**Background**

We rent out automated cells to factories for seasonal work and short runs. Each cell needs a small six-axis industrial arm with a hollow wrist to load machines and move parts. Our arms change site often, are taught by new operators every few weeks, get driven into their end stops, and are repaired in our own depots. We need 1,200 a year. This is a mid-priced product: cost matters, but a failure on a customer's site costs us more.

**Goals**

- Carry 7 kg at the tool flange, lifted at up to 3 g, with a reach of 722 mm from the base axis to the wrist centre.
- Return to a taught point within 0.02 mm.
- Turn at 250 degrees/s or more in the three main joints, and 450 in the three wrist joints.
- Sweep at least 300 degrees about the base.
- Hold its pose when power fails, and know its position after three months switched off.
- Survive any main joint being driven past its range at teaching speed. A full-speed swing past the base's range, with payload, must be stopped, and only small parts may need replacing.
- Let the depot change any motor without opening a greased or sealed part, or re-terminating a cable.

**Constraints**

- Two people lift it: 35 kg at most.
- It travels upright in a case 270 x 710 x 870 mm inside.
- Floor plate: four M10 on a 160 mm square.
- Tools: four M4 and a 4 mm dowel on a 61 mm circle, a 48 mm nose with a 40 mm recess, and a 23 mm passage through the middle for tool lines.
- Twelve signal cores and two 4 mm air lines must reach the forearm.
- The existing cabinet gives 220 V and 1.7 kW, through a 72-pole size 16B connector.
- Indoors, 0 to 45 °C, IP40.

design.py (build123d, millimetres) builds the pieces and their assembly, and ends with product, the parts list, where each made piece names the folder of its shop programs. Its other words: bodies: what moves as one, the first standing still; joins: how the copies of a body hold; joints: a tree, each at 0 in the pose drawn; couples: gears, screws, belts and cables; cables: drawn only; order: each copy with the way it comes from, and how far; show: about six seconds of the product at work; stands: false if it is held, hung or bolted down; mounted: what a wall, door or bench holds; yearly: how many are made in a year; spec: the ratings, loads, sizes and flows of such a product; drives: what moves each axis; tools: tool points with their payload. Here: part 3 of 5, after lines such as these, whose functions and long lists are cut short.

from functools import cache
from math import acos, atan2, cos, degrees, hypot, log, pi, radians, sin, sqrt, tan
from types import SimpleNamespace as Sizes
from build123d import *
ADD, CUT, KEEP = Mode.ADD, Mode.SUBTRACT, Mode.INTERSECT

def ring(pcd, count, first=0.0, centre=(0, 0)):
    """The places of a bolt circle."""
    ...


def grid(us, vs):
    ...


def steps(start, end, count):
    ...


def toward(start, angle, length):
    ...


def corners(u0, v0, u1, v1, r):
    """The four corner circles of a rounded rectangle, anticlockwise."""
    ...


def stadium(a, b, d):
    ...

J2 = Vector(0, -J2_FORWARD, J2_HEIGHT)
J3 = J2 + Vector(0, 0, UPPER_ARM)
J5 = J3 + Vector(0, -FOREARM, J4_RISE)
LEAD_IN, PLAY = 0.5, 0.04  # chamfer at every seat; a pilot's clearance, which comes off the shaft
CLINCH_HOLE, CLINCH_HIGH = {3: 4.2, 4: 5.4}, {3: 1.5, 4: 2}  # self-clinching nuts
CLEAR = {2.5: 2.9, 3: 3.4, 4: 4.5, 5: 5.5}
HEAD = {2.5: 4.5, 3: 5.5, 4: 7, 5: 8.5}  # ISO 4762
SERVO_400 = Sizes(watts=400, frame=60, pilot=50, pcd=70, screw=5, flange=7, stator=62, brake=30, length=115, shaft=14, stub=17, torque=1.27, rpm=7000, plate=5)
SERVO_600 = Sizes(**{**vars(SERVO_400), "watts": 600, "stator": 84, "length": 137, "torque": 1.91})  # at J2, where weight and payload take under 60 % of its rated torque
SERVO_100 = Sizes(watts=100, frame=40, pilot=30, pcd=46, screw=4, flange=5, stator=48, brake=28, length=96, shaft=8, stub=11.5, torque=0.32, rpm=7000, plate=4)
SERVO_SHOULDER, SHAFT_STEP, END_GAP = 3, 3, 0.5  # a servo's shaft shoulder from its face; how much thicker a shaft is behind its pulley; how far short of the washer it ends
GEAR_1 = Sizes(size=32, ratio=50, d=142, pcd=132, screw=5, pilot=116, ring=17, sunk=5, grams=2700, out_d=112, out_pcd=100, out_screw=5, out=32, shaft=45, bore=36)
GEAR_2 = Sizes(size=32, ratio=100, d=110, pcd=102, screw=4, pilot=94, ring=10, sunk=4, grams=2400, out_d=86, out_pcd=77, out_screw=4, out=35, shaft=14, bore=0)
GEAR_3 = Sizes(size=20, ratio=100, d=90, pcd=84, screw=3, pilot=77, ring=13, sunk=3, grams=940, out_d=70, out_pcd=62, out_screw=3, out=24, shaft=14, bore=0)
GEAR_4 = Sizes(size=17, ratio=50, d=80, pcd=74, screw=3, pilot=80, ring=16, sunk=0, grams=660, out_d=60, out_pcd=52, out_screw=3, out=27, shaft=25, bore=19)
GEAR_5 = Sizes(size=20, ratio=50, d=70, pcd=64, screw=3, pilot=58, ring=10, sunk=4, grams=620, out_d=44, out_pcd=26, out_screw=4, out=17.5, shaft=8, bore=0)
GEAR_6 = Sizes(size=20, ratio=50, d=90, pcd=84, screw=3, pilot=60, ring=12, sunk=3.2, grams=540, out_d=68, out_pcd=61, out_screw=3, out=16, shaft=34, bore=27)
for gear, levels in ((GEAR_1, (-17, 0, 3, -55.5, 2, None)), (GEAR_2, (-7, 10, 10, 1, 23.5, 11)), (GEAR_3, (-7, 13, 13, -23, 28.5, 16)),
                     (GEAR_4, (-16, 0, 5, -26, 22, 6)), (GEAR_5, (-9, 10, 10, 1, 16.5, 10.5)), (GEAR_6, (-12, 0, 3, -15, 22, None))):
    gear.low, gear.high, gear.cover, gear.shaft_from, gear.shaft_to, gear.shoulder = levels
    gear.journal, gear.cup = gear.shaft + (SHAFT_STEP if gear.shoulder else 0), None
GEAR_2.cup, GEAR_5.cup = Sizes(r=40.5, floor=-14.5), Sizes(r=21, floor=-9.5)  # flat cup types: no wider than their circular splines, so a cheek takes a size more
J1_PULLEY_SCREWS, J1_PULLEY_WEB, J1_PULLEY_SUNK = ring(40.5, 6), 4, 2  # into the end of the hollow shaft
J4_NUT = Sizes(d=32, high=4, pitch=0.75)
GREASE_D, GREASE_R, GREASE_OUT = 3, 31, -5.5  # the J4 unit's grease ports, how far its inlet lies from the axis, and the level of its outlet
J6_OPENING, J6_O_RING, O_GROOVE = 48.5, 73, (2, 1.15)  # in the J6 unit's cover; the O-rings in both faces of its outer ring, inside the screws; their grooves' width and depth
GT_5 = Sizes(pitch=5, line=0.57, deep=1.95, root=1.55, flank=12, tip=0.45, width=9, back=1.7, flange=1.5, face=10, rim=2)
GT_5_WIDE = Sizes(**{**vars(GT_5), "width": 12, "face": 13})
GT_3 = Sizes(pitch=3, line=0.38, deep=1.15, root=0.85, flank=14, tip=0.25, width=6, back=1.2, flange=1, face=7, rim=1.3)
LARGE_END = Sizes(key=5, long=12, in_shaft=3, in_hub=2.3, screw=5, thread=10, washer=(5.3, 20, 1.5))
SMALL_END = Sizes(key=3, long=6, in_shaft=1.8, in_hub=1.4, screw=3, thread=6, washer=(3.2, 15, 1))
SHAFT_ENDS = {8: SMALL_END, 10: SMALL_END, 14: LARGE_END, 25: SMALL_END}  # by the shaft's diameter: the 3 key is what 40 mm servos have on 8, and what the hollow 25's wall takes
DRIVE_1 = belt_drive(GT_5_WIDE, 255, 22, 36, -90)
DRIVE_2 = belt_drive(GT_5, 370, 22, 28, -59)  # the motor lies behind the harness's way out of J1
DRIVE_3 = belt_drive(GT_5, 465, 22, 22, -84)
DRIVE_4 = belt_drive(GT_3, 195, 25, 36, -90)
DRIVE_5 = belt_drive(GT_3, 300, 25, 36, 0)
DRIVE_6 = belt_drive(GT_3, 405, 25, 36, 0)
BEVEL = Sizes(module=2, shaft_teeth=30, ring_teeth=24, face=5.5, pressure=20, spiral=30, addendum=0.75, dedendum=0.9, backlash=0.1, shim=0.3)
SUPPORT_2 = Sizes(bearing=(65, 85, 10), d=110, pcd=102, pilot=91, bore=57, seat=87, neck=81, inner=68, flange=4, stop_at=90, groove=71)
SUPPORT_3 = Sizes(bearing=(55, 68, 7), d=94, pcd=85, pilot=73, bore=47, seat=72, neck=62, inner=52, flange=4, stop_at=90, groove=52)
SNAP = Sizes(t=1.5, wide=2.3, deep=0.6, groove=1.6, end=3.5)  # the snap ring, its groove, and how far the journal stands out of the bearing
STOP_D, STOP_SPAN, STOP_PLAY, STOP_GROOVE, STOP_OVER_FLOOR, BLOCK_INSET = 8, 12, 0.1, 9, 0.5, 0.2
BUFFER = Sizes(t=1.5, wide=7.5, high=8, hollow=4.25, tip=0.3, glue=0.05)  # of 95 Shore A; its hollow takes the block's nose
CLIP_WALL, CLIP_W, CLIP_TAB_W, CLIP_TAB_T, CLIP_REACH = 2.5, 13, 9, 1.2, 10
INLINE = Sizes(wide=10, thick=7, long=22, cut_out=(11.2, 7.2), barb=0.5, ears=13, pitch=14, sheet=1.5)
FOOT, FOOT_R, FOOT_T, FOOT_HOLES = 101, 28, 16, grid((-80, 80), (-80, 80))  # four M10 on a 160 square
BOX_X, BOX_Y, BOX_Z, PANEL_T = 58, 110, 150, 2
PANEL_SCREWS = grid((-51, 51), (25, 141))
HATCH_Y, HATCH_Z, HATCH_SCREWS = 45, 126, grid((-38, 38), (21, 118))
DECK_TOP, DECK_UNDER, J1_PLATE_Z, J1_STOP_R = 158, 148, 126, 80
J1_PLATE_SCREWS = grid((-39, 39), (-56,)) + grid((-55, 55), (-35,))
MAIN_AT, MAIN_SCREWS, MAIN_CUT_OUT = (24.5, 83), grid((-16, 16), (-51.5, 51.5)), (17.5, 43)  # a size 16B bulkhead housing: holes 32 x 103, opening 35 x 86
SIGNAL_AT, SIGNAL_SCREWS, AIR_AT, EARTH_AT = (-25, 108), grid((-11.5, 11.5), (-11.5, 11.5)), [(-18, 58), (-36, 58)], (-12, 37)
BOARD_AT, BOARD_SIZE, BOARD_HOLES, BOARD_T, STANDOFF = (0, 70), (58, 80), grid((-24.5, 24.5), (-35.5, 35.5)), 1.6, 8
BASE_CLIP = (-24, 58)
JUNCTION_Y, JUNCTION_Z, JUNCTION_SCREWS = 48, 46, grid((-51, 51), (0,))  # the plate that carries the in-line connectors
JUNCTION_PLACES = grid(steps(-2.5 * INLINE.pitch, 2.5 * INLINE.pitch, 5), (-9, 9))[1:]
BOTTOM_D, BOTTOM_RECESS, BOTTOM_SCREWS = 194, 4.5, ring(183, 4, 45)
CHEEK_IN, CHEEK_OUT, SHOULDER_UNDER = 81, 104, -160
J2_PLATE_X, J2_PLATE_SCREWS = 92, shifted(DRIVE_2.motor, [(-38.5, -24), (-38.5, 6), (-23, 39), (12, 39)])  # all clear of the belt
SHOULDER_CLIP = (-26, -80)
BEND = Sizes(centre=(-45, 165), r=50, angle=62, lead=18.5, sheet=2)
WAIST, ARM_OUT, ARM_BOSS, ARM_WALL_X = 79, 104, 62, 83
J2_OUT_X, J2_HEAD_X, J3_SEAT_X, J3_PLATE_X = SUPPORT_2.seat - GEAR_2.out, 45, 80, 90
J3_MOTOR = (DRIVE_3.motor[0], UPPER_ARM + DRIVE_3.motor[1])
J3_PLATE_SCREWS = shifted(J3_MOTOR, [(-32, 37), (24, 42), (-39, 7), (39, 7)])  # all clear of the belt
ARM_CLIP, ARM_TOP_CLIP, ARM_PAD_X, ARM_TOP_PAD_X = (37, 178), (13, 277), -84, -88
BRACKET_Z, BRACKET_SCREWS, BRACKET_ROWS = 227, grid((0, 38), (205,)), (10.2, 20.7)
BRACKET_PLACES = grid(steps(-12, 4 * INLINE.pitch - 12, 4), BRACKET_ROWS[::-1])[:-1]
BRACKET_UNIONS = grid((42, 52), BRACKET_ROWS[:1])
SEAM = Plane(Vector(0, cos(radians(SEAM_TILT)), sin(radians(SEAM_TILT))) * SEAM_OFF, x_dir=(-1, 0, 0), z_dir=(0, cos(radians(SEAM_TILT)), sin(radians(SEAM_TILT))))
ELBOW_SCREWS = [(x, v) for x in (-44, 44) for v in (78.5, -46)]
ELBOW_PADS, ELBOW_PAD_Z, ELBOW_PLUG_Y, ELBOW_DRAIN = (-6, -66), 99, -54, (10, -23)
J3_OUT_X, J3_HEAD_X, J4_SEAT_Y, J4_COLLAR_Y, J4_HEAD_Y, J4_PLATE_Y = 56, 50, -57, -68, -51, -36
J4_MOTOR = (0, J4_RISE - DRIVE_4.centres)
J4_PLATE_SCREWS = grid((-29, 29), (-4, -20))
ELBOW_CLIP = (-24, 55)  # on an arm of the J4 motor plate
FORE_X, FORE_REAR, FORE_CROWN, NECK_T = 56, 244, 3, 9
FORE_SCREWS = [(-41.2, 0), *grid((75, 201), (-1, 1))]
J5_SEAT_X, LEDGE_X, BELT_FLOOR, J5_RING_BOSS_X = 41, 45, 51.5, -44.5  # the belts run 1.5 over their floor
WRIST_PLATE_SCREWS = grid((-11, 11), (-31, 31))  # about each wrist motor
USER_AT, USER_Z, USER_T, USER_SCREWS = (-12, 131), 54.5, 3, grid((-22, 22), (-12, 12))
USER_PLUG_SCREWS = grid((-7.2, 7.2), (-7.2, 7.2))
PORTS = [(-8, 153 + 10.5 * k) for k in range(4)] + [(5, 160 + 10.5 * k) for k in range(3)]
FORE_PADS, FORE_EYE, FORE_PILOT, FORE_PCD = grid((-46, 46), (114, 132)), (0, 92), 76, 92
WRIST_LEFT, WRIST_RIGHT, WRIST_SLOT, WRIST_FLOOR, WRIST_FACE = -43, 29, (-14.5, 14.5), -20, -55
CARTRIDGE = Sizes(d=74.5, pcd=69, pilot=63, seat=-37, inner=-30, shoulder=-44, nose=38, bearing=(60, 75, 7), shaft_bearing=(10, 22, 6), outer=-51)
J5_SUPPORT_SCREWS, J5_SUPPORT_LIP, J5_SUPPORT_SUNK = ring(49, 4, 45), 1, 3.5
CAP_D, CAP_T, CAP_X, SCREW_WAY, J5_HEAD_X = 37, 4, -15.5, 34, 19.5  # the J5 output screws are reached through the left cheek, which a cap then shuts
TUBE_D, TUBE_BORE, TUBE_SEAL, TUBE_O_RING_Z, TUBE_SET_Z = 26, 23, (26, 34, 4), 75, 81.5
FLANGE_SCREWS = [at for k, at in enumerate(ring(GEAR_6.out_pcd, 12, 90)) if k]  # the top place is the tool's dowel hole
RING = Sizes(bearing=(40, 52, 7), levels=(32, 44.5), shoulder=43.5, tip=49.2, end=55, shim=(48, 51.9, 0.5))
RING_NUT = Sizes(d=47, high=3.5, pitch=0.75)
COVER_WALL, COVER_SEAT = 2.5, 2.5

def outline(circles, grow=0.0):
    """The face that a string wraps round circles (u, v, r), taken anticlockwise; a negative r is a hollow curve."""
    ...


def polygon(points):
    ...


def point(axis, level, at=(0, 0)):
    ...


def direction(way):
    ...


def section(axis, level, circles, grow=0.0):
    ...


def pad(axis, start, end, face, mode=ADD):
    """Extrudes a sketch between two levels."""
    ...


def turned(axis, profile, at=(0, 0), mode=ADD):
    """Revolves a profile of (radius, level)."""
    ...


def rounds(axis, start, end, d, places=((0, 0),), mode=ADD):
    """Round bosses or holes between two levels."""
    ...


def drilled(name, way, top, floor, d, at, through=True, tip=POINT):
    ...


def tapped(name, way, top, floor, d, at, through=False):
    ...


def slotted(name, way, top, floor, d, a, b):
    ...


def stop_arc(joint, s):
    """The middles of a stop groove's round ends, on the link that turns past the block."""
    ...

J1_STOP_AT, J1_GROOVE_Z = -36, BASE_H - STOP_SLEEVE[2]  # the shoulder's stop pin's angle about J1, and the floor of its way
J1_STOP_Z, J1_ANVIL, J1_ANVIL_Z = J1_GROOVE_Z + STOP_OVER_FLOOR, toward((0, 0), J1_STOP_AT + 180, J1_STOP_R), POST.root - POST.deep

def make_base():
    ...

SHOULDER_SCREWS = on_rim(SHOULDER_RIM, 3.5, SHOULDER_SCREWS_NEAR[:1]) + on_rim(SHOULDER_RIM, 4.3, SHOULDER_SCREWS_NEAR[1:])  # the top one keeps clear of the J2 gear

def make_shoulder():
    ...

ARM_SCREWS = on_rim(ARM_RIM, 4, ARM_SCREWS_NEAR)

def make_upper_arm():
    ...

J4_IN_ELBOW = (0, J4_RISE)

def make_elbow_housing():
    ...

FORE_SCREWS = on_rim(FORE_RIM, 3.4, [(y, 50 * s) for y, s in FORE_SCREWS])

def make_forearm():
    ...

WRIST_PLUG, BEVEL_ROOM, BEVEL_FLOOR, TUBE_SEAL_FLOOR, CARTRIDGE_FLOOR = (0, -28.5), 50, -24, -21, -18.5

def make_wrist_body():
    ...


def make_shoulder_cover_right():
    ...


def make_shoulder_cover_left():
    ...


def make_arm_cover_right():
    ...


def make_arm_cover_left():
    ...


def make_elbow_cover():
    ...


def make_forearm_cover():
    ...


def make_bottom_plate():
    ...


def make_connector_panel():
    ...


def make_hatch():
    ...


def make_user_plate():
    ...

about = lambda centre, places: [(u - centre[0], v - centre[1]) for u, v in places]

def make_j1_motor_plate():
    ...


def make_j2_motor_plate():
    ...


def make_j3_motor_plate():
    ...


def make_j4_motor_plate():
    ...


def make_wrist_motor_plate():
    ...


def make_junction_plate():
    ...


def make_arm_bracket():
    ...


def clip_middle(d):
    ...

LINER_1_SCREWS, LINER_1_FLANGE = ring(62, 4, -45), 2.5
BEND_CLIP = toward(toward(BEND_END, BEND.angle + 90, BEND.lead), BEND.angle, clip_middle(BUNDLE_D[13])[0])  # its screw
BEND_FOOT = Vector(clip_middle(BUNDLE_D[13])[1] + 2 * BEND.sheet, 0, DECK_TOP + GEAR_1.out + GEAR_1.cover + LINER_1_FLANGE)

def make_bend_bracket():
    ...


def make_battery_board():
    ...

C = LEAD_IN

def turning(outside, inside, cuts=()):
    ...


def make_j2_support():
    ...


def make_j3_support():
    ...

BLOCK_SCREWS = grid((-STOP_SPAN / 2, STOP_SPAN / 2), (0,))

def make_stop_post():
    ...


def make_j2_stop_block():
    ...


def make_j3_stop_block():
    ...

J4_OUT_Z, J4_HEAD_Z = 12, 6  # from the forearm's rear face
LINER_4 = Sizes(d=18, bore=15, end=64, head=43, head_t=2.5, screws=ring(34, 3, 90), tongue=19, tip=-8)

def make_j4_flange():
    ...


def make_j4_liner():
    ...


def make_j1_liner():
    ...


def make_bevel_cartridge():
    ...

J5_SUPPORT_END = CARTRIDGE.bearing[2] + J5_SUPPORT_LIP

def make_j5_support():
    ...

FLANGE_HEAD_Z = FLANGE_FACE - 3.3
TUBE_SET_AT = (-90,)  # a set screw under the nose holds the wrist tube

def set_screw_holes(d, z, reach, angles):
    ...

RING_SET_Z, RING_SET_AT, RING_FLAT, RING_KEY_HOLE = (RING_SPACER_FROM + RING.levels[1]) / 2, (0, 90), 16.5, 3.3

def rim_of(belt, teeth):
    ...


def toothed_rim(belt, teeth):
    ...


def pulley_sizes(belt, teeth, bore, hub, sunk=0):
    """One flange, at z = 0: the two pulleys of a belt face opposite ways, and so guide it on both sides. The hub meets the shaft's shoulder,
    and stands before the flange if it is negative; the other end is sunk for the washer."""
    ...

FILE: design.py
def pulley_shape(p):
    r, flange, bore, rim = rim_of(p.belt, p.teeth), p.belt.flange, p.bore / 2, p.belt.rim
    hub = bore + 1.5 + (p.hub < 0) * 2
    outside = [(hub, p.low), (hub, 0)] * (p.hub < 0) + [(r + rim, 0), (r + rim, flange), (r, flange), (r, p.end)] + [(hub, p.end), (hub, p.high)] * (p.hub > 0)
    if not p.shaft_end:  # J1's has a web, which is screwed to the end of its hollow shaft
        web, heads = p.end - p.sunk, bore + 1
        inside = [(bore + 0.3, 0), (bore, 0.3), (bore, web - J1_PULLEY_WEB), (17.5, web - J1_PULLEY_WEB), (17.5, web), (heads, web), (heads, p.end)]
        return outside, inside, [drilled("screws", "+Z", web, web - J1_PULLEY_WEB, CLEAR[3], J1_PULLEY_SCREWS)]
    washer = p.shaft_end.washer[1] / 2 + 0.5
    mouths = [(bore + 0.3, 0), (bore, 0.3)], [(washer, 0), (washer, p.sunk), (bore, p.sunk)] if p.sunk else [(bore + 0.3, 0), (bore, 0.3)]
    below, above = mouths if p.hub < 0 else mouths[::-1]
    return outside, [(u, p.low + v) for u, v in below] + [(u, p.high - v) for u, v in reversed(above)], []


def keyway(end, inner, outer, start, stop, angle=0, mode=CUT):
    w = end.key / 2
    pad("Z", start, stop, Rot(0, 0, angle) * polygon([(inner, -w), (outer, -w), (outer, w), (inner, w)]), mode)


def pulley(p):
    with BuildPart() as wheel:
        add(turning(*pulley_shape(p)))
        pad("Z", p.belt.flange, p.end, Face(Wire.make_circle(rim_of(p.belt, p.teeth) + 1), [toothed_rim(p.belt, p.teeth)]), CUT)
        if p.shaft_end:
            keyway(p.shaft_end, 0, p.bore / 2 + p.shaft_end.in_hub, p.low, p.high)
    return wheel.part


PULLEYS = {
    "J1 motor": pulley_sizes(GT_5_WIDE, DRIVE_1.small, SERVO_400.shaft, -3, 3), "J1": pulley_sizes(GT_5_WIDE, DRIVE_1.large, GEAR_1.shaft, 0, J1_PULLEY_SUNK),
    "motor 5M": pulley_sizes(GT_5, DRIVE_2.small, SERVO_400.shaft, -3),
    "J2": pulley_sizes(GT_5, DRIVE_2.large, GEAR_2.shaft, 1.5), "J3": pulley_sizes(GT_5, DRIVE_3.large, GEAR_3.shaft, 1.5),
    "motor 3M": pulley_sizes(GT_3, DRIVE_4.small, SERVO_100.shaft, -3.5, 2.5), "J4": pulley_sizes(GT_3, DRIVE_4.large, GEAR_4.shaft, -3.5),
    "J5": pulley_sizes(GT_3, DRIVE_5.large, GEAR_5.shaft, 1, 2.5), "J6": pulley_sizes(GT_3, DRIVE_6.large, CARTRIDGE.shaft_bearing[0], 1.5, 2.5),
}


def make_j1_motor_pulley():
    return pulley(PULLEYS["J1 motor"])


def make_pulley_5m_22():
    return pulley(PULLEYS["motor 5M"])


def make_j1_pulley():
    return pulley(PULLEYS["J1"])


def make_j2_pulley():
    return pulley(PULLEYS["J2"])


def make_j3_pulley():
    return pulley(PULLEYS["J3"])


def make_pulley_3m_25():
    return pulley(PULLEYS["motor 3M"])


def make_j4_pulley():
    return pulley(PULLEYS["J4"])


def make_j5_pulley():
    return pulley(PULLEYS["J5"])


def make_j6_pulley():
    return pulley(PULLEYS["J6"])


def bevel_cone(teeth, mate):
    """Gives (radius, z) of a point that stands so high over the pitch cone, at that share of the cone's length; the apex is the origin."""
    angle, length = atan2(teeth, mate), BEVEL.module * hypot(teeth, mate) / 2
    at = lambda high, share=1: (share * (length * sin(angle) + high * cos(angle)), share * (length * cos(angle) - high * sin(angle)))
    return at, 1 - BEVEL.face / length


BEVEL_ROOT, BEVEL_TOP = -BEVEL.dedendum * BEVEL.module, (BEVEL.addendum + 0.15) * BEVEL.module


def bevel_flank(teeth, mate, high, share, side):
    """A point of a flank (side 1 or -1) or of the middle (0) of the gap that crosses the x axis at mid face: the involute of the back cone,
    drawn in to the apex along a spiral. The larger gear is right-handed."""
    m, (at, toe), cone, slope = BEVEL.module, bevel_cone(teeth, mate), atan2(teeth, mate), radians(BEVEL.spiral)
    pitch, pressure, involute = m * teeth / 2 / cos(cone), atan2(tan(radians(BEVEL.pressure)), cos(slope)), lambda a: tan(a) - a
    half = (pi * m + BEVEL.backlash) / 4 / pitch + involute(acos(pitch * cos(pressure) / (pitch + high))) - involute(pressure)
    turn = side * half / cos(cone) + (1 if teeth > mate else -1) * tan(slope) * log(2 * share / (1 + toe)) / sin(cone)
    r, z = at(high, share)
    return Vector(r * cos(turn), r * sin(turn), z)


def bevel_gap(teeth, mate):
    sections = []
    for share in steps(bevel_cone(teeth, mate)[1] - 0.04, 1.04, 4):
        a, b = ([bevel_flank(teeth, mate, high, share, side) for high in steps(BEVEL_ROOT, BEVEL_TOP, 4)] for side in (1, -1))
        sections.append(Wire([Edge.make_spline(a), Edge.make_line(a[-1], b[-1]), Edge.make_spline(b[::-1]), Edge.make_line(b[0], a[0])]))
    return Solid.make_loft(sections)


def bevel_rim(teeth, mate):
    """The blank's toothed part: toe root, toe tip, heel tip, heel root."""
    at, toe = bevel_cone(teeth, mate)
    tip, root = BEVEL.addendum * BEVEL.module, -(BEVEL.dedendum + 0.2) * BEVEL.module
    return at(root, toe), at(tip, toe), at(tip), at(root)


SHAFT_END, SHAFT_SHOULDER, RING_STEP = 57.5, 13, -WRIST_FACE - GEAR_6.shaft_to
SHAFT_CUTS = [tapped("end screw", "+Z", SHAFT_END, SHAFT_END - SMALL_END.thread, SMALL_END.screw, [(0, 0)]),
              slotted("keyseat", "+Y", 5.5, 5 - SMALL_END.in_shaft, SMALL_END.key, (0, SHAFT_END + 2), (0, SHAFT_END - SMALL_END.long))]


def bevel_shaft_shape():
    toe_root, toe_tip, heel_tip, heel_root = bevel_rim(BEVEL.shaft_teeth, BEVEL.ring_teeth)
    r, shoulder, back = CARTRIDGE.shaft_bearing[0] / 2, SHAFT_SHOULDER / 2, -CARTRIDGE.inner - BEVEL.shim
    outside = [toe_tip, heel_tip, heel_root, (heel_root[0], back - 0.7), (shoulder, back - 0.7), (shoulder, back), (r, back), (r, SHAFT_END - C), (r - C, SHAFT_END)]
    return outside, [toe_root, (0, toe_root[1]), (0, SHAFT_END)], SHAFT_CUTS


def bevel_ring_shape():
    """Its tips are trimmed to pass the bearings' shoulder."""
    toe_root, toe_tip, heel_tip, heel_root = bevel_rim(BEVEL.ring_teeth, BEVEL.shaft_teeth)
    r, hub, tube, tip, back = GEAR_6.shaft / 2, RING.bearing[0] / 2, TUBE_D / 2 + 1, RING.tip / 2, RING.levels[0] - BEVEL.shim
    trimmed = [(tip, z + (heel_tip[1] - z) * (tip - u) / (heel_tip[0] - u)) for u, z in (toe_tip, heel_root)]
    outside = [toe_tip, *trimmed, heel_root, (RING.shoulder / 2, back), (hub, back), (hub, RING.end - C), (hub - C, RING.end)]
    return outside, [toe_root, (tube, toe_root[1]), (tube, RING_STEP), (r, RING_STEP), (r, RING.end - C), (r + C, RING.end)], []


def cut_teeth(teeth, mate):
    gap = bevel_gap(teeth, mate)
    add([gap.rotate(Axis.Z, 360 * k / teeth) for k in range(teeth)], mode=CUT)


def make_bevel_shaft():
    with BuildPart() as gear:
        add(turning(*bevel_shaft_shape()))
        cut_teeth(BEVEL.shaft_teeth, BEVEL.ring_teeth)
    return gear.part


def make_bevel_ring():
    with BuildPart() as gear:
        add(turning(*bevel_ring_shape()))
        cut_teeth(BEVEL.ring_teeth, BEVEL.shaft_teeth)
        set_screw_holes(3, RING_SET_Z, RING.shoulder, RING_SET_AT)
    return gear.part


# ================================================================ bought parts


def sleeve_r(g):
    """Where the flexspline meets the circular spline."""
    return g.cup.r if g.cup else g.out_pcd / 2 - g.out_screw - 0.5


def gear_levels(g):
    """The top of the output's end plate, the underside of the input cover, and the middle of the crossed rollers."""
    return g.cup.floor if g.cup else 2.5 - g.out, g.high - 2.5, g.low + 4


def gear_screws(g):
    count, first = (8, 22.5) if g in (GEAR_5, GEAR_6) else (12, 15)
    out = ring(g.out_pcd, 6) if g is GEAR_5 else FLANGE_SCREWS if g is GEAR_6 else ring(g.out_pcd, 12, 15)
    return ring(g.pcd, count, first), [(u, -v) for u, v in out]


def make_gear_housing(g):
    """The outer ring of the crossed roller bearing, the input cover and the flexspline; in a cup-type unit, the circular spline."""
    floor, under, roll = gear_levels(g)
    f, race, hole, pilot = sleeve_r(g), g.out_d / 2 + 0.2, J6_OPENING / 2 if g is GEAR_6 else g.journal / 2 + 0.05, (g.pilot - PLAY) / 2
    r = (g.d - PLAY) / 2 if g is GEAR_4 else g.d / 2
    if g.high:
        outside = [(pilot - C, g.low), (pilot, g.low + C), (pilot, 0), (r, 0), (r, g.high), (hole, g.high)]
    else:
        boss = pilot if g is not GEAR_4 else 24
        outside = [(r, g.low), (r, -C), (r - C, 0), (boss, 0), (boss, g.cover - C), (boss - C, g.cover), (hole, g.cover)]
    spline = [(f + 0.1, under), (f + 0.1, 0), (race, 0)] if g.cup else [(f - 0.7, under), (f - 0.7, floor + 0.5), (f, floor + 0.5), (f, under), (race, under)]
    with BuildPart() as unit:
        turned("Z", [*outside, (hole, under), *spline, (race, roll + 2), (race + 2, roll), (race, roll - 2), (race, g.low)])
        if g is GEAR_4:
            rounds("Z", -8, 0, g.screw, gear_screws(g)[0], CUT)
            rounds("Z", under - 2, 0, GREASE_D, [(0, -GREASE_R)], CUT)  # grease comes in at the top; sealant on the bolting face keeps it in its way
            rounds("Y", race - 1, r, GREASE_D, [(0, GREASE_OUT)], CUT)  # and leaves at the bottom, into the drain way
        else:
            rounds("Z", g.low if not g.high else 0, g.high, CLEAR[g.screw], gear_screws(g)[0], CUT)
            heads = (g.high - g.sunk, g.high) if g.high else (g.low, g.low + g.sunk)
            add([Solid.extrude(section("Z", heads[0], stadium((u, v), (1.2 * u, 1.2 * v), HEAD[g.screw] + 0.4)), (0, 0, g.sunk)) for u, v in gear_screws(g)[0]], mode=CUT)
        if g is GEAR_1:
            rounds("Z", g.cover - 5, g.cover, 3, LINER_1_SCREWS, CUT)
        if g is GEAR_6:
            (wide, deep), middle = O_GROOVE, J6_O_RING + 1.5
            add([Pos(0, 0, z) * make_ring(middle - wide, middle + wide, deep) for z in (g.low, -deep)], mode=CUT)
    return unit.part


def out_thread(g):
    return 7 if g is GEAR_5 else 2.5 * g.out_screw


def make_gear_output(g):
    """The inner ring of the crossed roller bearing and the circular spline; in a cup-type unit, the flexspline."""
    floor, under, roll = gear_levels(g)
    f, r, top = sleeve_r(g), (g.out_d - PLAY) / 2, under - 0.3
    hole, spline = (0, [(r, -0.3), (f, -0.3), (f, top), (f - 0.7, top), (f - 0.7, floor)]) if g.cup else (g.journal / 2 + 0.05, [(r, top), (f + 0.1, top), (f + 0.1, floor)])
    with BuildPart() as unit:
        turned("Z", [(hole, -g.out), (r - C, -g.out), (r, C - g.out), (r, roll - 2), (r + 2, roll), (r, roll + 2), *spline, (hole, floor)])
        rounds("Z", -g.out, out_thread(g) - g.out, g.out_screw, gear_screws(g)[1], CUT)
    return unit.part


def keyed_end(shaft, top, tap=True):
    """The keyseat and the thread in a bought shaft's end; the keyseat's run-out is not drawn"""
    end = SHAFT_ENDS[shaft]
    keyway(end, shaft / 2 - end.in_shaft, shaft, top - end.long, top)
    if tap:
        rounds("Z", top - end.thread, top, end.screw, mode=CUT)


J4_NUT_Z = GEAR_4.shoulder + PULLEYS["J4"].high - PULLEYS["J4"].low

def make_wave_generator(g):
    """The input shaft with its cam and thin ball bearing."""
    floor, under, _ = gear_levels(g)
    r, journal, cam, low = (g.shaft - 0.02) / 2, (g.journal - 0.02) / 2, sleeve_r(g) - 0.8, max(floor + 0.5, g.shaft_from)
    high = min(low + 0.3 * cam, under - 0.5)
    with BuildPart() as unit:
        turned("Z", [(g.bore / 2, g.shaft_from), *[(journal, g.shaft_from), (journal, low)] * (g.shaft_from < low), (cam, low), (cam, high), (journal, high),
                     *([(journal, g.shoulder), (r, g.shoulder)] if g.shoulder else []), (r, g.shaft_to), (g.bore / 2, g.shaft_to)])
        if g is GEAR_1:
            rounds("Z", g.shaft_from, g.shaft_from + 7, 3, J1_PULLEY_SCREWS, CUT)
        elif g is GEAR_6:
            level = -WRIST_FACE - RING_SET_Z
            for angle in RING_SET_AT:  # flats for the bevel ring's set screws
                pad("Z", level - 2, level + 2, Rot(0, 0, angle) * polygon([(RING_FLAT, -r), (r + 1, -r), (r + 1, r), (RING_FLAT, r)]), CUT)
        else:
            keyed_end(g.shaft, J4_NUT_Z - END_GAP if g is GEAR_4 else g.shaft_to, not g.bore)
    return unit.part


def servo_body(m, start, end):
    """A length of the square body, with the corners relieved for the screws."""
    a = m.frame / 2
    pad("Z", start, end, outline(corners(-a, -a, a, a, 4)))
    rounds("Z", start, end, HEAD[m.screw] + 4 * (m.screw - 3), ring(m.pcd + 3, 4, 45), CUT)


def make_stator(m):
    a = m.frame / 2
    with BuildPart() as case:
        pad("Z", -m.flange, 0, outline(corners(-a, -a, a, a, 4)))
        servo_body(m, -m.stator, -m.flange)
        rounds("Z", 0, 2.5, m.pilot)
        rounds("Z", -m.flange, 0, CLEAR[m.screw], ring(m.pcd, 4, 45), CUT)
        rounds("Z", -m.stator, 2.5, m.shaft + SHAFT_STEP + 0.06, mode=CUT)
        rounds("Z", 7 - m.stator, -m.flange - 3, a + 1, mode=CUT)
    return case.part


def make_brake(m):
    end = -m.stator - m.brake
    with BuildPart() as brake:
        servo_body(m, end, -m.stator)
        rounds("Z", end, -m.stator, m.shaft + SHAFT_STEP + 0.6, mode=CUT)
        rounds("Z", end + 6, end + 9.4, 0.7 * m.frame + 1, mode=CUT)
    return brake.part


def socket_z(m):
    return 9 - m.length


def make_encoder(m):
    """With the keyed sockets and plugs of the power and encoder leads, toward +y."""
    start, a = -m.stator - m.brake, m.frame / 2
    with BuildPart() as encoder:
        turned("Z", [(0, start), (0.8 * a, start), (0.8 * a, 2 - m.length), (0.8 * a - 2, -m.length), (0, -m.length)])
        pad("Y", 0.6 * a, a, outline(corners(-8, socket_z(m) - 6, 8, socket_z(m) + 6, 2)))
        rounds("Z", start - 9, start, a + 1, mode=CUT)
    return encoder.part


def make_rotor(m):
    """Shaft, magnet drum, brake disc and code disc."""
    end = -m.stator - m.brake
    with BuildPart() as rotor:
        rounds("Z", end - 6, SERVO_SHOULDER, m.shaft + SHAFT_STEP)
        rounds("Z", SERVO_SHOULDER, m.stub, m.shaft - 0.02)
        rounds("Z", 7.3 - m.stator, -m.flange - 3.3, m.frame / 2)
        rounds("Z", end + 6.2, end + 9.2, 0.7 * m.frame)
        rounds("Z", end - 6, end - 5, m.frame / 2)
        keyed_end(m.shaft, m.stub)
    return rotor.part


def make_belt(drive):
    """The gear is at the origin; the belt's teeth, which lie in the pulleys' grooves, are not drawn"""
    b = drive.belt
    circles = [(0, 0, rim_of(b, drive.large)), (*drive.motor, rim_of(b, drive.small))]
    with BuildPart() as belt:
        pad("Z", -b.width / 2, b.width / 2, outline(circles, b.back))
        pad("Z", -b.width / 2, b.width / 2, outline(circles), CUT)
    return belt.part


def make_ring(bore, outside, width):
    with BuildPart() as piece:
        turned("Z", [(bore / 2, 0), (outside / 2, 0), (outside / 2, width), (bore / 2, width)])
    return piece.part


def make_key(end):
    """Its end lies on z = 0, its underside on x = 0."""
    with BuildPart() as key:
        keyway(end, 0, end.key, -end.long, 0, mode=ADD)
    return key.part


def make_shaft_nut():
    with BuildPart() as nut:
        add(make_ring(GEAR_4.shaft, J4_NUT.d, J4_NUT.high))
        rounds("Z", 0, J4_NUT.high, 3, ring(J4_NUT.d, 4, 45), CUT)  # for the hook spanner
    return nut.part


def make_ring_nut():
    """Its nose bears on the inner ring only."""
    bore, nose, r = RING.bearing[0] / 2, RING.shoulder / 2, RING_NUT.d / 2
    with BuildPart() as nut:
        turned("Z", [(bore, 0), (nose, 0), (nose, 0.7), (r, 0.7), (r, RING_NUT.high), (bore, RING_NUT.high)])
        rounds("Z", 0, RING_NUT.high, 3, ring(RING_NUT.d, 4, 45), CUT)  # for the hook spanner
    return nut.part


def make_snap_ring(s):
    bore = s.bearing[0] - 2 * SNAP.deep
    with BuildPart() as snap:
        add(make_ring(bore, bore + 2 * SNAP.wide, SNAP.t))
        pad("Z", 0, SNAP.t, polygon([(0, -1.5), (bore, -1.5), (bore, 1.5), (0, 1.5)]), CUT)
    return snap.part


def inner_ring_d(bore, outside):
    return bore + 0.32 * (outside - bore)


def make_inner_ring(bore, outside, width, balls=True):
    """The row of balls of a bearing whose outer ring floats is drawn as one ring, and that of the others not at all"""
    with BuildPart() as race:
        add(make_ring(bore, inner_ring_d(bore, outside), width))
        if balls:
            add(Pos(0, 0, width / 2) * Solid.make_torus((bore + outside) / 4, (outside - bore) / 7))
    return race.part


def make_outer_ring(bore, outside, width, balls=True):
    with BuildPart() as race:
        add(make_ring(inner_ring_d(bore, outside) + 0.5, outside, width))
        if balls:
            add(Pos(0, 0, width / 2) * Solid.make_torus((bore + outside) / 4, (outside - bore) / 7 + 0.05), mode=CUT)
    return race.part


def make_lip_seal(bore, outside, width):
    r, big = bore / 2, outside / 2
    with BuildPart() as seal:
        turned("Z", [(big, 0), (big, width), (r + 0.5, width), (r, 0.45 * width), (r, 0.3 * width), (r + 0.8, 0.3 * width), (r + 1.3, 0.7 * width), (big - 1, 0.7 * width), (big - 1, 0)])
    return seal.part


def make_o_ring(bore, cord):
    with BuildPart() as seal:
        Torus((bore + cord) / 2, cord / 2)
    return seal.part


def make_end_cap():
    with BuildPart() as cap:
        turned("Z", [(0, 0), (CAP_D / 2, 0), (CAP_D / 2, CAP_T), (CAP_D / 2 - 1.5, CAP_T), (CAP_D / 2 - 1.5, 1.2), (0, 1.2)])
    return cap.part


def make_dowel(d, length):
    with BuildPart() as pin:
        turned("Z", [(0, 0), (0.4 * d, 0), (d / 2, 0.1 * d), (d / 2, length - 0.1 * d), (0.4 * d, length), (0, length)])
    return pin.part


def screw_size(kind):
    d, length = kind.split("M")[-1].split("x")
    return (float(d) if "." in d else int(d)), int(length)


def make_screw(kind):
    d, length = screw_size(kind)
    tip = [(0, -length), (0.385 * d, -length), (d / 2, 0.12 * d - length), (d / 2, 0)]
    head, key, deep = {
        "ISO4762": ([(HEAD[d] / 2, 0), (HEAD[d] / 2, 0.9 * d), (0.45 * HEAD[d], d), (0, d)], 0.8 * d, 0.55 * d),
        "ISO7380": ([(0.95 * d, 0), (0.95 * d, 0.08 * d), (0.86 * d, 0.22 * d), (0.39 * d, 0.55 * d), (0, 0.55 * d)], 0.62 * d, 0.35 * d),
        "ISO4026": ([(0, 0)], 0.5 * d, 0.48 * d)}[kind.split()[0]]
    with BuildPart() as screw:
        turned("Z", tip + head)
        with BuildSketch(Plane.XY.offset(head[-1][1])):
            RegularPolygon(key / 2, 6, major_radius=False)
        extrude(amount=-deep, mode=CUT)
    return screw.part


def make_plug():
    with BuildPart() as plug:
        turned("Z", [(0, -4), (2.5, -4), (2.5, 0), (4.25, 0), (4.25, 2), (3.6, 2.8), (0, 2.8)])
        pad("Z", 1.6, 2.8, polygon([(-5, -0.6), (5, -0.6), (5, 0.6), (-5, 0.6)]), CUT)
    return plug.part


UNION_THREAD, UNION_END = 6, 12


def make_air_union():
    with BuildPart() as union:
        with BuildSketch():
            RegularPolygon(4, 6, major_radius=False)
        extrude(amount=4)
        rounds("Z", 4, 10, 7.6)
        rounds("Z", -UNION_THREAD, 0, 5)
        rounds("Z", -UNION_END, -UNION_THREAD, 3.6)
        rounds("Z", -UNION_END, 10, 2.2, mode=CUT)
    return union.part


def make_air_elbow():
    with BuildPart() as elbow:
        rounds("Z", -4, 0, 5)
        rounds("Z", 0, 11, 8)
        rounds("Y", 0, 12, 7.2, [(0, 6.5)])
        rounds("Z", -4, 8.5, 2.6, mode=CUT)
        rounds("Y", 0, 12, 2.2, [(0, 6.5)], CUT)
    return elbow.part


def make_main_socket():
    with BuildPart() as housing:
        pad("Z", 0, 4, outline(corners(-21.5, -56.5, 21.5, 56.5, 4)))
        pad("Z", 4, 27, outline(corners(-21.5, -46.5, 21.5, 46.5, 5)))
        pad("Z", 12, 27, outline(corners(-18, -43, 18, 43, 3)), CUT)
        pad("Z", -10, 24, outline(corners(-17, -38.5, 17, 38.5, 2)))  # the contact insert
        rounds("Z", 17, 24, 2.5, grid(steps(-12.5, 12.5, 5), steps(-29, 29, 11)), CUT)
        rounds("Z", 0, 4, CLEAR[4], MAIN_SCREWS, CUT)
        rounds("X", -29, 29, 6, [(0, 16)])
    return housing.part


def make_main_latch():
    with BuildPart() as latch:
        for s in (-1, 1):
            pad("X", s * 22.5, s * 27.5, outline([(0, 16, 6), (60, 31, 4.5), (62, 43, 3)]))
        pad("X", -22.5, 22.5, outline(stadium((60, 31), (61, 35), 7)))
        pad("Y", 62.5, 66, outline(stadium((-16, 34), (16, 34), 3)), CUT)  # a groove in the grip
        rounds("X", -29, 29, 6, [(0, 16)], CUT)
    return latch.part


def make_round_socket(flange, barrel, height, back, screws, screw):
    with BuildPart() as socket:
        pad("Z", 0, 2, outline(corners(-flange / 2, -flange / 2, flange / 2, flange / 2, 2.5)))
        r = barrel / 2
        turned("Z", [(0, -8), (back / 2, -8), (back / 2, 0), (r, 0), (r, height - 5), (r - 0.6, height - 4.5), (r, height - 4), (r, height), (r - 1.3, height), (r - 1.3, height - 6), (0, height - 6)])
        rounds("Z", height - 9, height - 6, 1, ring(0.55 * barrel, 9) + ring(0.2 * barrel, 3), CUT)
        rounds("Z", 0, 2, CLEAR[screw], screws, CUT)
    return socket.part


def make_earth_lug():
    with BuildPart() as lug:
        pad("Z", 0, 0.8, outline([(0, 0, 4), (-11, 0, 2)]))
        rounds("X", -15, -8, 3.6, [(0, 1.8)])
        rounds("Z", 0, 0.8, 4.3, mode=CUT)
    return lug.part


def make_nut(d, flats, high):
    with BuildPart() as nut:
        with BuildSketch():
            RegularPolygon(flats / 2, 6, major_radius=False)
        extrude(amount=high)
        rounds("Z", 0, high, d, mode=CUT)
    return nut.part


def make_clinch_nut(d):
    with BuildPart() as nut:
        rounds("Z", 0, CLINCH_HIGH[d], {3: 6.3, 4: 7.9}[d])
        rounds("Z", -0.9, 0, CLINCH_HOLE[d])
        rounds("Z", -0.9, CLINCH_HIGH[d], d, mode=CUT)
    return nut.part


def make_stud():
    with BuildPart() as stud:
        turned("Z", [(0, 0), (2, 0), (2, 9.5), (1.55, 10), (0, 10)])
    return stud.part


def make_harness_clip(d):
    """Its tab lies on z = 0 round the screw, and the bundle runs along y; band and rubber lining are drawn as one"""
    x, z = clip_middle(d)
    with BuildPart() as clip:
        pad("Z", 0, CLIP_TAB_T, outline(stadium((0, 0), (x - 2, 0), CLIP_TAB_W)))
        rounds("Y", -CLIP_W / 2, CLIP_W / 2, d + 2 * CLIP_WALL - 0.2, [(x, z)])
        rounds("Y", -CLIP_W / 2, CLIP_W / 2, d, [(x, z)], CUT)
        rounds("Z", 0, CLIP_TAB_T, CLEAR[4], mode=CUT)
    return clip.part


def make_inline_connector():
    """Its ears lie on the sheet at z = 0, and two wings snap out under it. Receptacle and plug are drawn mated, as one"""
    k, t = INLINE, INLINE.sheet
    a, b, end, neck, barb = k.wide / 2, k.thick / 2, k.long / 2, k.cut_out[0] / 2 - 0.1, k.cut_out[0] / 2 + k.barb
    with BuildPart() as pair:
        pad("Z", -end, 3, outline(corners(-a, -b, a, b, 0.5)))
        pad("Z", 3, end, outline(corners(0.4 - a, 0.4 - b, a - 0.4, b - 0.4, 0.5)))
        pad("Z", 0, 1.2, outline(corners(-k.ears / 2, -b, k.ears / 2, b, 0.5)))
        for s in (-1, 1):
            pad("Y", -2, 2, polygon([(s * u, z) for u, z in ((a, -9), (barb, -t - 0.05), (neck, -t - 0.05), (neck, -t - 0.5), (a, -6))]))
        pad("X", -1.7, 1.7, polygon([(b, 1.5), (b + 1.5, 2.5), (b + 1.5, end - 1), (b + 0.7, end - 1), (b + 0.7, 6), (b - 0.4, 6), (b - 0.4, 1.5)]))  # the plug's latch
    return pair.part


TIE_W, TIE_T = 4.8, 1.2


def make_cable_tie():
    """Drawn tight round the J4 liner's trough and over the harness."""
    r, over, band, width = LINER_4.tongue / 2, 5, TIE_T, TIE_W
    with BuildPart() as loop:
        rounds("Z", 0, width, 2 * r)
        pad("Z", 0, width, polygon([(-r, -over), (-r, -r), (r, -r), (r, -over)]), CUT)
    with BuildPart() as tie:
        rounds("Z", 0, width, 2 * (r + band))
        pad("Z", 0, width, polygon([(-2 * r, -over - band), (-2 * r, -2 * r), (2 * r, -2 * r), (2 * r, -over - band)]), CUT)
        pad("Z", -0.8, width + 0.8, outline(corners(r + 0.3, -3, r + 6, 3, 1)))
        add(loop.part, mode=CUT)
    return tie.part


# ================================================================ where everything stands

FLOOR = Vector()


def stand(way, level, at=(0, 0), origin=FLOOR, spin=0):
    """The place of a piece whose z points that way, at a level and a spot of a link."""
    return Plane(origin + point(way[-1], level, at), x_dir=(0, 1, 0) if way[-1] == "X" else (1, 0, 0), z_dir=direction(way)).location * Rot(0, 0, spin)


def each(place, spots, z=0, flip=False):
    return [place * Pos(u, v, z) * Rot(180 * flip, 0, 0) for u, v in spots]


def along(place, z, flip=False):
    return each(place, [(0, 0)], z, flip)[0]


def axis_of(place, way=1):
    return [round(way * v, 4) for v in Plane(place).z_dir]


LINKS = ["base", "shoulder", "upper arm", "elbow", "forearm", "wrist", "flange"]
GEARS = dict(enumerate((GEAR_1, GEAR_2, GEAR_3, GEAR_4, GEAR_5, GEAR_6), 1))
DRIVES = dict(enumerate((DRIVE_1, DRIVE_2, DRIVE_3, DRIVE_4, DRIVE_5, DRIVE_6), 1))
SERVOS = dict(enumerate((SERVO_400, SERVO_600, SERVO_400, SERVO_100, SERVO_100, SERVO_100), 1))
GEAR_AT = {1: stand("+Z", DECK_TOP + GEAR_1.out), 2: stand("+X", SUPPORT_2.seat, origin=J2), 3: stand("+X", J3_SEAT_X, origin=J3),
           4: stand("+Y", J4_SEAT_Y, J4_IN_ELBOW, J3), 5: stand("+X", J5_SEAT_X, origin=J5), 6: stand("+Y", WRIST_FACE, origin=J5)}
PLATE_AT = {1: stand("+Z", J1_PLATE_Z - SERVO_400.plate, DRIVE_1.motor), 2: stand("+X", J2_PLATE_X, DRIVE_2.motor, J2), 3: stand("+X", J3_PLATE_X, J3_MOTOR, J2),
            4: stand("-Y", J4_PLATE_Y + SERVO_100.plate, J4_MOTOR, J3), 5: stand("+X", LEDGE_X, DRIVE_5.motor, J5), 6: stand("-X", -LEDGE_X, DRIVE_6.motor, J5)}
MOTOR_AT = {j: PLATE_AT[j] * Rot(0, 0, spin) for j, spin in zip(GEARS, (-90, -90, 90, 90, 0, -90))}  # each socket faces its cable
MOTOR_PULLEYS = {j: PULLEYS["J1 motor" if j == 1 else "motor 5M" if j <= 3 else "motor 3M"] for j in GEARS}
PULLEY_Z = {j: SERVO_SHOULDER - p.hub for j, p in MOTOR_PULLEYS.items()}  # from the motor's face to its pulley's flange
MOTOR_PULLEY_AT = {j: along(MOTOR_AT[j], PULLEY_Z[j]) for j in GEARS}
BELT_AT = {j: PLATE_AT[j] * Pos(-d.motor[0], -d.motor[1], PULLEY_Z[j] + d.belt.flange + d.belt.face / 2) for j, d in DRIVES.items()}
GEAR_PULLEY_AT = {j: along(BELT_AT[j], d.belt.face / 2 + d.belt.flange, True) for j, d in DRIVES.items()}
WAVE_AT = {j: GEAR_AT[j] * Rot(0, 0, -90 if j == 6 else 0) for j in GEARS}  # J6's flats lie under the bevel ring's set screws
SHAFT_AT = stand("-X", 0, origin=J5, spin=-90)
# The keyed shaft ends: body, diameter, and the place of the end, with the key toward x. All but J4's, which has a nut, take a washer and a screw.
KEYED = {**{f"J{j} rotor": (m.shaft, along(MOTOR_AT[j], m.stub)) for j, m in SERVOS.items()},
         **{f"J{j} input": (GEARS[j].shaft, along(WAVE_AT[j], GEARS[j].shaft_to)) for j in (2, 3, 5)},
         "J6 shaft": (CARTRIDGE.shaft_bearing[0], along(SHAFT_AT, SHAFT_END) * Rot(0, 0, 90)), "J4 input": (GEAR_4.shaft, along(WAVE_AT[4], J4_NUT_Z - END_GAP))}
KEYS_AT = {end.key: {body: place * Pos(d / 2 - end.in_shaft, 0, 0) for body, (d, place) in KEYED.items() if SHAFT_ENDS[d] is end} for end in (LARGE_END, SMALL_END)}
WASHERS_AT = {end.screw: {body: along(KEYED[body][1], END_GAP) for body in KEYS_AT[end.key] if body != "J4 input"} for end in (LARGE_END, SMALL_END)}
TOOL_AT = stand("-Y", 0, origin=J5)
SUPPORT_AT = {2: stand("-X", -SUPPORT_2.seat, origin=J2), 3: stand("-X", -SUPPORT_3.seat, origin=J3)}
SUPPORTS = {2: SUPPORT_2, 3: SUPPORT_3}
SUPPORT_BEARING_AT = {j: along(SUPPORT_AT[j], s.inner - s.seat) for j, s in SUPPORTS.items()}
STOP_PIN_AT = stand("+Z", J1_STOP_Z, toward((0, 0), J1_STOP_AT, J1_STOP_R))
BLOCK_AT = {j: SUPPORT_AT[j] * Pos(*toward((0, 0), -s.stop_at, s.pcd / 2 - BLOCK_INSET), 0) * Rot(0, 0, 90 - s.stop_at) for j, s in SUPPORTS.items()}
BUFFERS_AT = {j: [stand("+X", -s.groove - BUFFER.high, toward((0, 0), end, s.pcd / 2), origin, end + turn) for end, turn in zip(stop_arc(f"J{j}", s), (-90, 90))]
              for (j, s), origin in zip(SUPPORTS.items(), (J2, J3))}
NECK_AT = stand("+Y", FORE_REAR, origin=J5)
CARTRIDGE_AT = stand("-X", CARTRIDGE.seat, origin=J5)
J5_SUPPORT_AT = stand("-X", CARTRIDGE.shoulder, origin=J5)
SHAFT_BEARINGS_AT = [along(SHAFT_AT, z) for z in (-CARTRIDGE.inner, -CARTRIDGE.outer - CARTRIDGE.shaft_bearing[2])]
RING_BEARINGS_AT = [along(TOOL_AT, z) for z in RING.levels]
RING_NUT_AT = along(RING_BEARINGS_AT[1], RING.bearing[2])
J1_LINER_AT = along(GEAR_AT[1], GEAR_1.cover)
BOTTOM_AT = stand("+Z", BOTTOM_RECESS - PANEL_T)
PANEL_AT = stand("-Y", BOX_Y + PANEL_T)
HATCH_AT = stand("+X", FOOT)
BOARD_PLACE = stand("-X", FOOT + PANEL_T - STANDOFF, BOARD_AT)
MAIN_PLACE, SIGNAL_PLACE = stand("+Y", BOX_Y + PANEL_T, MAIN_AT, spin=180), stand("+Y", BOX_Y + PANEL_T, SIGNAL_AT)
EARTH_PLACE = stand("-Y", BOX_Y, EARTH_AT)
USER_PLACE = stand("+Z", USER_Z, USER_AT, J5)
BEND_BRACKET_AT, BEND_CLIP_AT = Pos(BEND_FOOT), stand("-X", BEND_FOOT.X - 2 * BEND.sheet, BEND_CLIP, spin=180 - BEND.angle)
JUNCTION_AT = stand("+Z", JUNCTION_Z - INLINE.sheet, (0, JUNCTION_Y))
ARM_BRACKET_AT = stand("-X", ARM_PAD_X, (0, BRACKET_Z), J2, 90)
BRACKET_TOP = BRACKET_Z + 2 * INLINE.sheet
# The leads that part in the base and in the arm, and where: the latches face outward.
BASE_LEADS = [*[f"J{j} encoder" for j in (6, 5, 4, 3, 2)], "signal", *[f"J{j} power" for j in (6, 3, 2, 5, 4)]]
ARM_LEADS = [*[f"J{j} {kind}" for j in (3, 4, 5, 6) for kind in ("power", "encoder")], "signal"]
INLINE_AT = {**{("base", lead): JUNCTION_AT * Pos(u, v, 0) * Rot(180, 0, 180 * (v > 0)) for lead, (u, v) in zip(BASE_LEADS, JUNCTION_PLACES)},
             **{("upper arm", lead): stand("+Z", BRACKET_TOP, (ARM_PAD_X - high, y), J2, 90) for lead, (y, high) in zip(ARM_LEADS, BRACKET_PLACES)}}
INLINE_KINDS = {"Power connector": [key for key in INLINE_AT if "power" in key[1]], "Signal connector": [key for key in INLINE_AT if "power" not in key[1]]}
ARM_UNIONS_AT = [stand("+Z", BRACKET_TOP, (ARM_PAD_X - high, y), J2) for y, high in BRACKET_UNIONS]
# The harness clips: the link that carries each, the lines in it, its place.
CLIPS = {"base": ("base", 13, stand("-Z", J1_PLATE_Z, BASE_CLIP, spin=90)), "bend": ("shoulder", 13, BEND_CLIP_AT),
         "shoulder": ("shoulder", 13, stand("-X", -SUPPORT_2.seat, SHOULDER_CLIP, J2)),
         "lower arm": ("upper arm", 11, stand("-X", ARM_PAD_X, ARM_CLIP, J2, 180)), "upper arm": ("upper arm", 9, stand("-X", ARM_TOP_PAD_X, ARM_TOP_CLIP, J2)),
         "elbow": ("elbow", 9, stand("+Y", J4_PLATE_Y + SERVO_100.plate, ELBOW_CLIP, J3, 180))}
CLIPS_OF = {lines: [name for name, (_, n, _) in CLIPS.items() if n == lines] for _, lines, _ in CLIPS.values()}
COVER_AT = {(name, s): stand(way, s * x, origin=origin) for name, x, origin in (("shoulder", CHEEK_OUT, J2), ("arm", ARM_OUT, J2), ("forearm", FORE_X, J5)) for way, s in (("+X", 1), ("-X", -1))}
ELBOW_COVER_AT = Pos(J3) * SEAM.location
PIPED_PORTS = (PORTS[3], PORTS[6])
PLUGS_AT = [*[stand("+Z", USER_Z, at, J5) for at in PORTS], stand("+Z", 93, (0, ELBOW_PLUG_Y), J3, 90), stand("+Z", 30, WRIST_PLUG, J5), stand("-Y", -67, ELBOW_DRAIN, J3)]
AIR_ELBOWS_AT = [stand("-Z", 45, at, J5, 180) for at in PIPED_PORTS]
FLEXSPLINE_TURNS = (1, 2, 5)  # at the other joints it stands still, and the circular spline turns
MOTOR_BODY = {j: LINKS[min(j, 5) - 1] for j in GEARS}


def set_screws(place, z, reach, angles):
    return [place * Pos(0, 0, z) * Rot(0, 0, angle) * Pos(reach, 0, 0) * Rot(0, 90, 0) for angle in angles]


def cover_screws(name, side, screws, z):
    return each(COVER_AT[name, side], [(u, side * v) for (u, v), _ in screws], z)


cap, button, grub = "ISO4762 M", "ISO7380 M", "ISO4026 M"
# Each set of screws: its size, the body that carries it, its places. All but those of the covers, hatch and panel go in with medium threadlocker;
# those of the gears are of class 12.9.
SCREWS = {
    "J1 ring": (cap + "5x20", "shoulder", each(GEAR_AT[1], gear_screws(GEAR_1)[0], GEAR_1.low + GEAR_1.sunk, True)),
    "J1 output": (cap + "5x20", "base", each(Pos(0, 0, DECK_UNDER), gear_screws(GEAR_1)[1], 0, True)),
    "J2 ring": (cap + "4x12", "shoulder", each(GEAR_AT[2], gear_screws(GEAR_2)[0], GEAR_2.ring - GEAR_2.sunk)),
    "J2 output": (cap + "4x16", "upper arm", each(stand("-X", J2_HEAD_X, origin=J2), gear_screws(GEAR_2)[1])),
    "J3 ring": (cap + "3x16", "upper arm", each(GEAR_AT[3], gear_screws(GEAR_3)[0], GEAR_3.ring - GEAR_3.sunk)),
    "J3 output": (cap + "3x12", "elbow", each(stand("-X", J3_HEAD_X, origin=J3), gear_screws(GEAR_3)[1])),
    "J4 ring": (cap + "3x12", "elbow", each(GEAR_AT[4], gear_screws(GEAR_4)[0], J4_HEAD_Y - J4_SEAT_Y)),
    "J4 output": (cap + "3x12", "forearm", each(NECK_AT, gear_screws(GEAR_4)[1], J4_HEAD_Z, True)),
    "J4 flange": (cap + "4x10", "forearm", each(NECK_AT, ring(FORE_PCD, 8, 22.5), NECK_T - 4.5)),
    "J5 ring": (cap + "3x12", "forearm", each(GEAR_AT[5], gear_screws(GEAR_5)[0], GEAR_5.ring - GEAR_5.sunk)),
    "J5 output": (cap + "4x10", "wrist", each(stand("-X", J5_HEAD_X, origin=J5), gear_screws(GEAR_5)[1])),
    "J6 ring": (cap + "3x14", "wrist", each(GEAR_AT[6], gear_screws(GEAR_6)[0], GEAR_6.low + GEAR_6.sunk, True)),
    "J6 output": (cap + "3x10", "flange", each(TOOL_AT, FLANGE_SCREWS, FLANGE_HEAD_Z)),
    "J2 support": (cap + "4x10", "shoulder", each(SUPPORT_AT[2], ring(SUPPORT_2.pcd, 6), SUPPORT_2.flange)),
    "J3 support": (cap + "4x12", "upper arm", each(SUPPORT_AT[3], ring(SUPPORT_3.pcd, 6), SUPPORT_3.flange)),
    **{f"J{j} stop": (cap + "4x10", LINKS[j - 1], each(BLOCK_AT[j], BLOCK_SCREWS, s.flange)) for j, s in SUPPORTS.items()},
    "cartridge": (cap + "3x8", "wrist", each(CARTRIDGE_AT, ring(CARTRIDGE.pcd, 6, 30), 3)),
    "J1 plate": (cap + "5x12", "base", each(PLATE_AT[1], about(DRIVE_1.motor, J1_PLATE_SCREWS), 0, True)),
    "J2 plate": (cap + "5x12", "shoulder", each(PLATE_AT[2], about(DRIVE_2.motor, J2_PLATE_SCREWS), SERVO_600.plate)),
    "J3 plate": (cap + "5x12", "upper arm", each(PLATE_AT[3], about(J3_MOTOR, J3_PLATE_SCREWS), SERVO_400.plate)),
    "J4 plate": (cap + "4x10", "elbow", each(PLATE_AT[4], about(J4_MOTOR, J4_PLATE_SCREWS), 0, True)),
    **{f"J{j} plate": (cap + "3x10", "forearm", each(PLATE_AT[j], WRIST_PLATE_SCREWS, SERVO_100.plate)) for j in (5, 6)},
    **{f"J{j} motor": (cap + ("5x12" if j <= 3 else "4x10"), MOTOR_BODY[j], each(MOTOR_AT[j], ring(m.pcd, 4, 45), -m.flange, True)) for j, m in SERVOS.items()},
    **{body: (button + size, body, [along(place, end.washer[2])]) for end, size in ((LARGE_END, "5x10"), (SMALL_END, "3x6")) for body, place in WASHERS_AT[end.screw].items()},
    "J1 pulley": (cap + "3x10", "J1 input", each(GEAR_PULLEY_AT[1], J1_PULLEY_SCREWS, PULLEYS["J1"].end - J1_PULLEY_SUNK)),
    "J5 support": (cap + "3x10", "wrist", each(J5_SUPPORT_AT, J5_SUPPORT_SCREWS, J5_SUPPORT_END - J5_SUPPORT_SUNK)),
    "bevel ring": (grub + "3x4", "J6 input", set_screws(TOOL_AT, RING_SET_Z, RING_FLAT + 4, RING_SET_AT)),
    "wrist tube": (grub + "3x10", "flange", set_screws(TOOL_AT, TUBE_SET_Z, (TUBE_D - PLAY) / 2 + 10, TUBE_SET_AT)),
    "J1 liner": (button + "3x6", "shoulder", each(J1_LINER_AT, LINER_1_SCREWS[2:], LINER_1_FLANGE)),
    "bend bracket": (button + "3x8", "shoulder", each(J1_LINER_AT, LINER_1_SCREWS[:2], LINER_1_FLANGE + BEND.sheet)),
    "junction plate": (button + "4x8", "base", each(JUNCTION_AT, JUNCTION_SCREWS, 0, True)),
    "arm bracket": (button + "4x8", "upper arm", [stand("-X", ARM_PAD_X - INLINE.sheet, at, J2) for at in BRACKET_SCREWS]),
    "J4 liner": (button + "3x8", "forearm", each(NECK_AT, LINER_4.screws, J4_HEAD_Z - LINER_4.head_t, True)),
    "bottom": (button + "3x6", "base", each(BOTTOM_AT, BOTTOM_SCREWS, 0, True)),
    "panel": (button + "4x8", "base", each(PANEL_AT, PANEL_SCREWS, 0, True)),
    "hatch": (button + "4x8", "base", each(HATCH_AT, HATCH_SCREWS, PANEL_T)),
    "main socket": (cap + "4x10", "base", each(MAIN_PLACE, MAIN_SCREWS, 4)),
    "signal socket": (cap + "3x8", "base", each(SIGNAL_PLACE, SIGNAL_SCREWS, 2)),
    "board": (button + "3x6", "base", each(BOARD_PLACE, BOARD_HOLES, BOARD_T)),
    **{f"{name} clip": (button + "4x8", body, [along(place, CLIP_TAB_T)]) for name, (body, _, place) in CLIPS.items()},
    "user plate": (button + "3x8", "forearm", each(USER_PLACE, USER_SCREWS, USER_T)),
    "user socket": (button + "2.5x5", "forearm", each(USER_PLACE, USER_PLUG_SCREWS, USER_T + 2)),
    **{f"shoulder cover {s}": (cap + "3x8", "shoulder", cover_screws("shoulder", s, SHOULDER_SCREWS, COVER_SEAT)) for s in (1, -1)},
    **{f"arm cover {s}": (cap + "3x8", "upper arm", cover_screws("arm", s, ARM_SCREWS, COVER_SEAT)) for s in (1, -1)},
    **{f"forearm cover {s}": (button + "3x6", "forearm", cover_screws("forearm", s, FORE_SCREWS, 2)) for s in (1, -1)},
    "elbow cover": (cap + "3x8", "elbow", each(ELBOW_COVER_AT, ELBOW_SCREWS, COVER_SEAT)),
}


def screws_of(kind):
    screw = make_screw(kind)
    return [place * screw for size, _, places in SCREWS.values() if size == kind for place in places]


def screw_piece(kind):
    return {"ISO4762": "Cap screw ", "ISO7380": "Button screw ", "ISO4026": "Set screw "}[kind.split()[0]] + kind.split()[1]

def screw_names(group):
    kind, _, places = SCREWS[group]
    before = sum(len(SCREWS[g][2]) for g in list(SCREWS)[:list(SCREWS).index(group)] if SCREWS[g][0] == kind)
    return [f"{screw_piece(kind)}-{before + k + 1}" for k in range(len(places))]


def copies(places, piece):
    return [place * piece for place in places]


if __name__ == "__main__":
    SMALL, SHAFT_D = (4, 5, 6), CARTRIDGE.shaft_bearing[0]
    assembly = Compound(children=[
        Location() * make_base(),  # Base-1
        Pos(J2) * make_shoulder(),  # Shoulder-1
        Pos(J2) * make_upper_arm(),  # Upper arm-1
        Pos(J3) * make_elbow_housing(),  # Elbow housing-1
        Pos(J5) * make_forearm(),  # Forearm-1
        Pos(J5) * make_wrist_body(),  # Wrist body-1
        COVER_AT["shoulder", 1] * make_shoulder_cover_right(),  # Shoulder cover right-1
        COVER_AT["shoulder", -1] * make_shoulder_cover_left(),  # Shoulder cover left-1
        COVER_AT["arm", 1] * make_arm_cover_right(),  # Arm cover right-1
        COVER_AT["arm", -1] * make_arm_cover_left(),  # Arm cover left-1
        ELBOW_COVER_AT * make_elbow_cover(),  # Elbow cover-1
        *copies([COVER_AT["forearm", s] for s in (1, -1)], make_forearm_cover()),  # Forearm cover
        BOTTOM_AT * make_bottom_plate(),  # Bottom plate-1
        PANEL_AT * make_connector_panel(),  # Connector panel-1
        HATCH_AT * make_hatch(),  # Hatch-1
        USER_PLACE * make_user_plate(),  # User plate-1
        JUNCTION_AT * make_junction_plate(),  # Junction plate-1
        BEND_BRACKET_AT * make_bend_bracket(),  # Bend bracket-1
        ARM_BRACKET_AT * make_arm_bracket(),  # Arm bracket-1
        BOARD_PLACE * make_battery_board(),  # Battery board-1
        PLATE_AT[1] * make_j1_motor_plate(),  # J1 motor plate-1
        PLATE_AT[2] * make_j2_motor_plate(),  # J2 motor plate-1
        PLATE_AT[3] * make_j3_motor_plate(),  # J3 motor plate-1
        PLATE_AT[4] * make_j4_motor_plate(),  # J4 motor plate-1
        *copies([PLATE_AT[5], PLATE_AT[6]], make_wrist_motor_plate()),  # Wrist motor plate
        MOTOR_PULLEY_AT[1] * make_j1_motor_pulley(),  # J1 motor pulley-1
        *copies([MOTOR_PULLEY_AT[j] for j in (2, 3)], make_pulley_5m_22()),  # Pulley 5M 22
        *copies([MOTOR_PULLEY_AT[j] for j in SMALL], make_pulley_3m_25()),  # Pulley 3M 25
        GEAR_PULLEY_AT[1] * make_j1_pulley(),  # J1 pulley-1
        GEAR_PULLEY_AT[2] * make_j2_pulley(),  # J2 pulley-1
        GEAR_PULLEY_AT[3] * make_j3_pulley(),  # J3 pulley-1
        GEAR_PULLEY_AT[4] * make_j4_pulley(),  # J4 pulley-1
        GEAR_PULLEY_AT[5] * make_j5_pulley(),  # J5 pulley-1
        GEAR_PULLEY_AT[6] * make_j6_pulley(),  # J6 pulley-1
        J1_LINER_AT * make_j1_liner(),  # J1 liner-1
        SUPPORT_AT[2] * make_j2_support(),  # J2 support-1
        SUPPORT_AT[3] * make_j3_support(),  # J3 support-1
        BLOCK_AT[2] * make_j2_stop_block(),  # J2 stop block-1
        BLOCK_AT[3] * make_j3_stop_block(),  # J3 stop block-1
        stand("+Z", J1_ANVIL_Z, J1_ANVIL) * make_stop_post(),  # Stop post-1
        NECK_AT * make_j4_flange(),  # J4 flange-1
        NECK_AT * make_j4_liner(),  # J4 liner-1
        CARTRIDGE_AT * make_bevel_cartridge(),  # Bevel cartridge-1
        J5_SUPPORT_AT * make_j5_support(),  # J5 support-1
        SHAFT_AT * make_bevel_shaft(),  # Bevel shaft-1
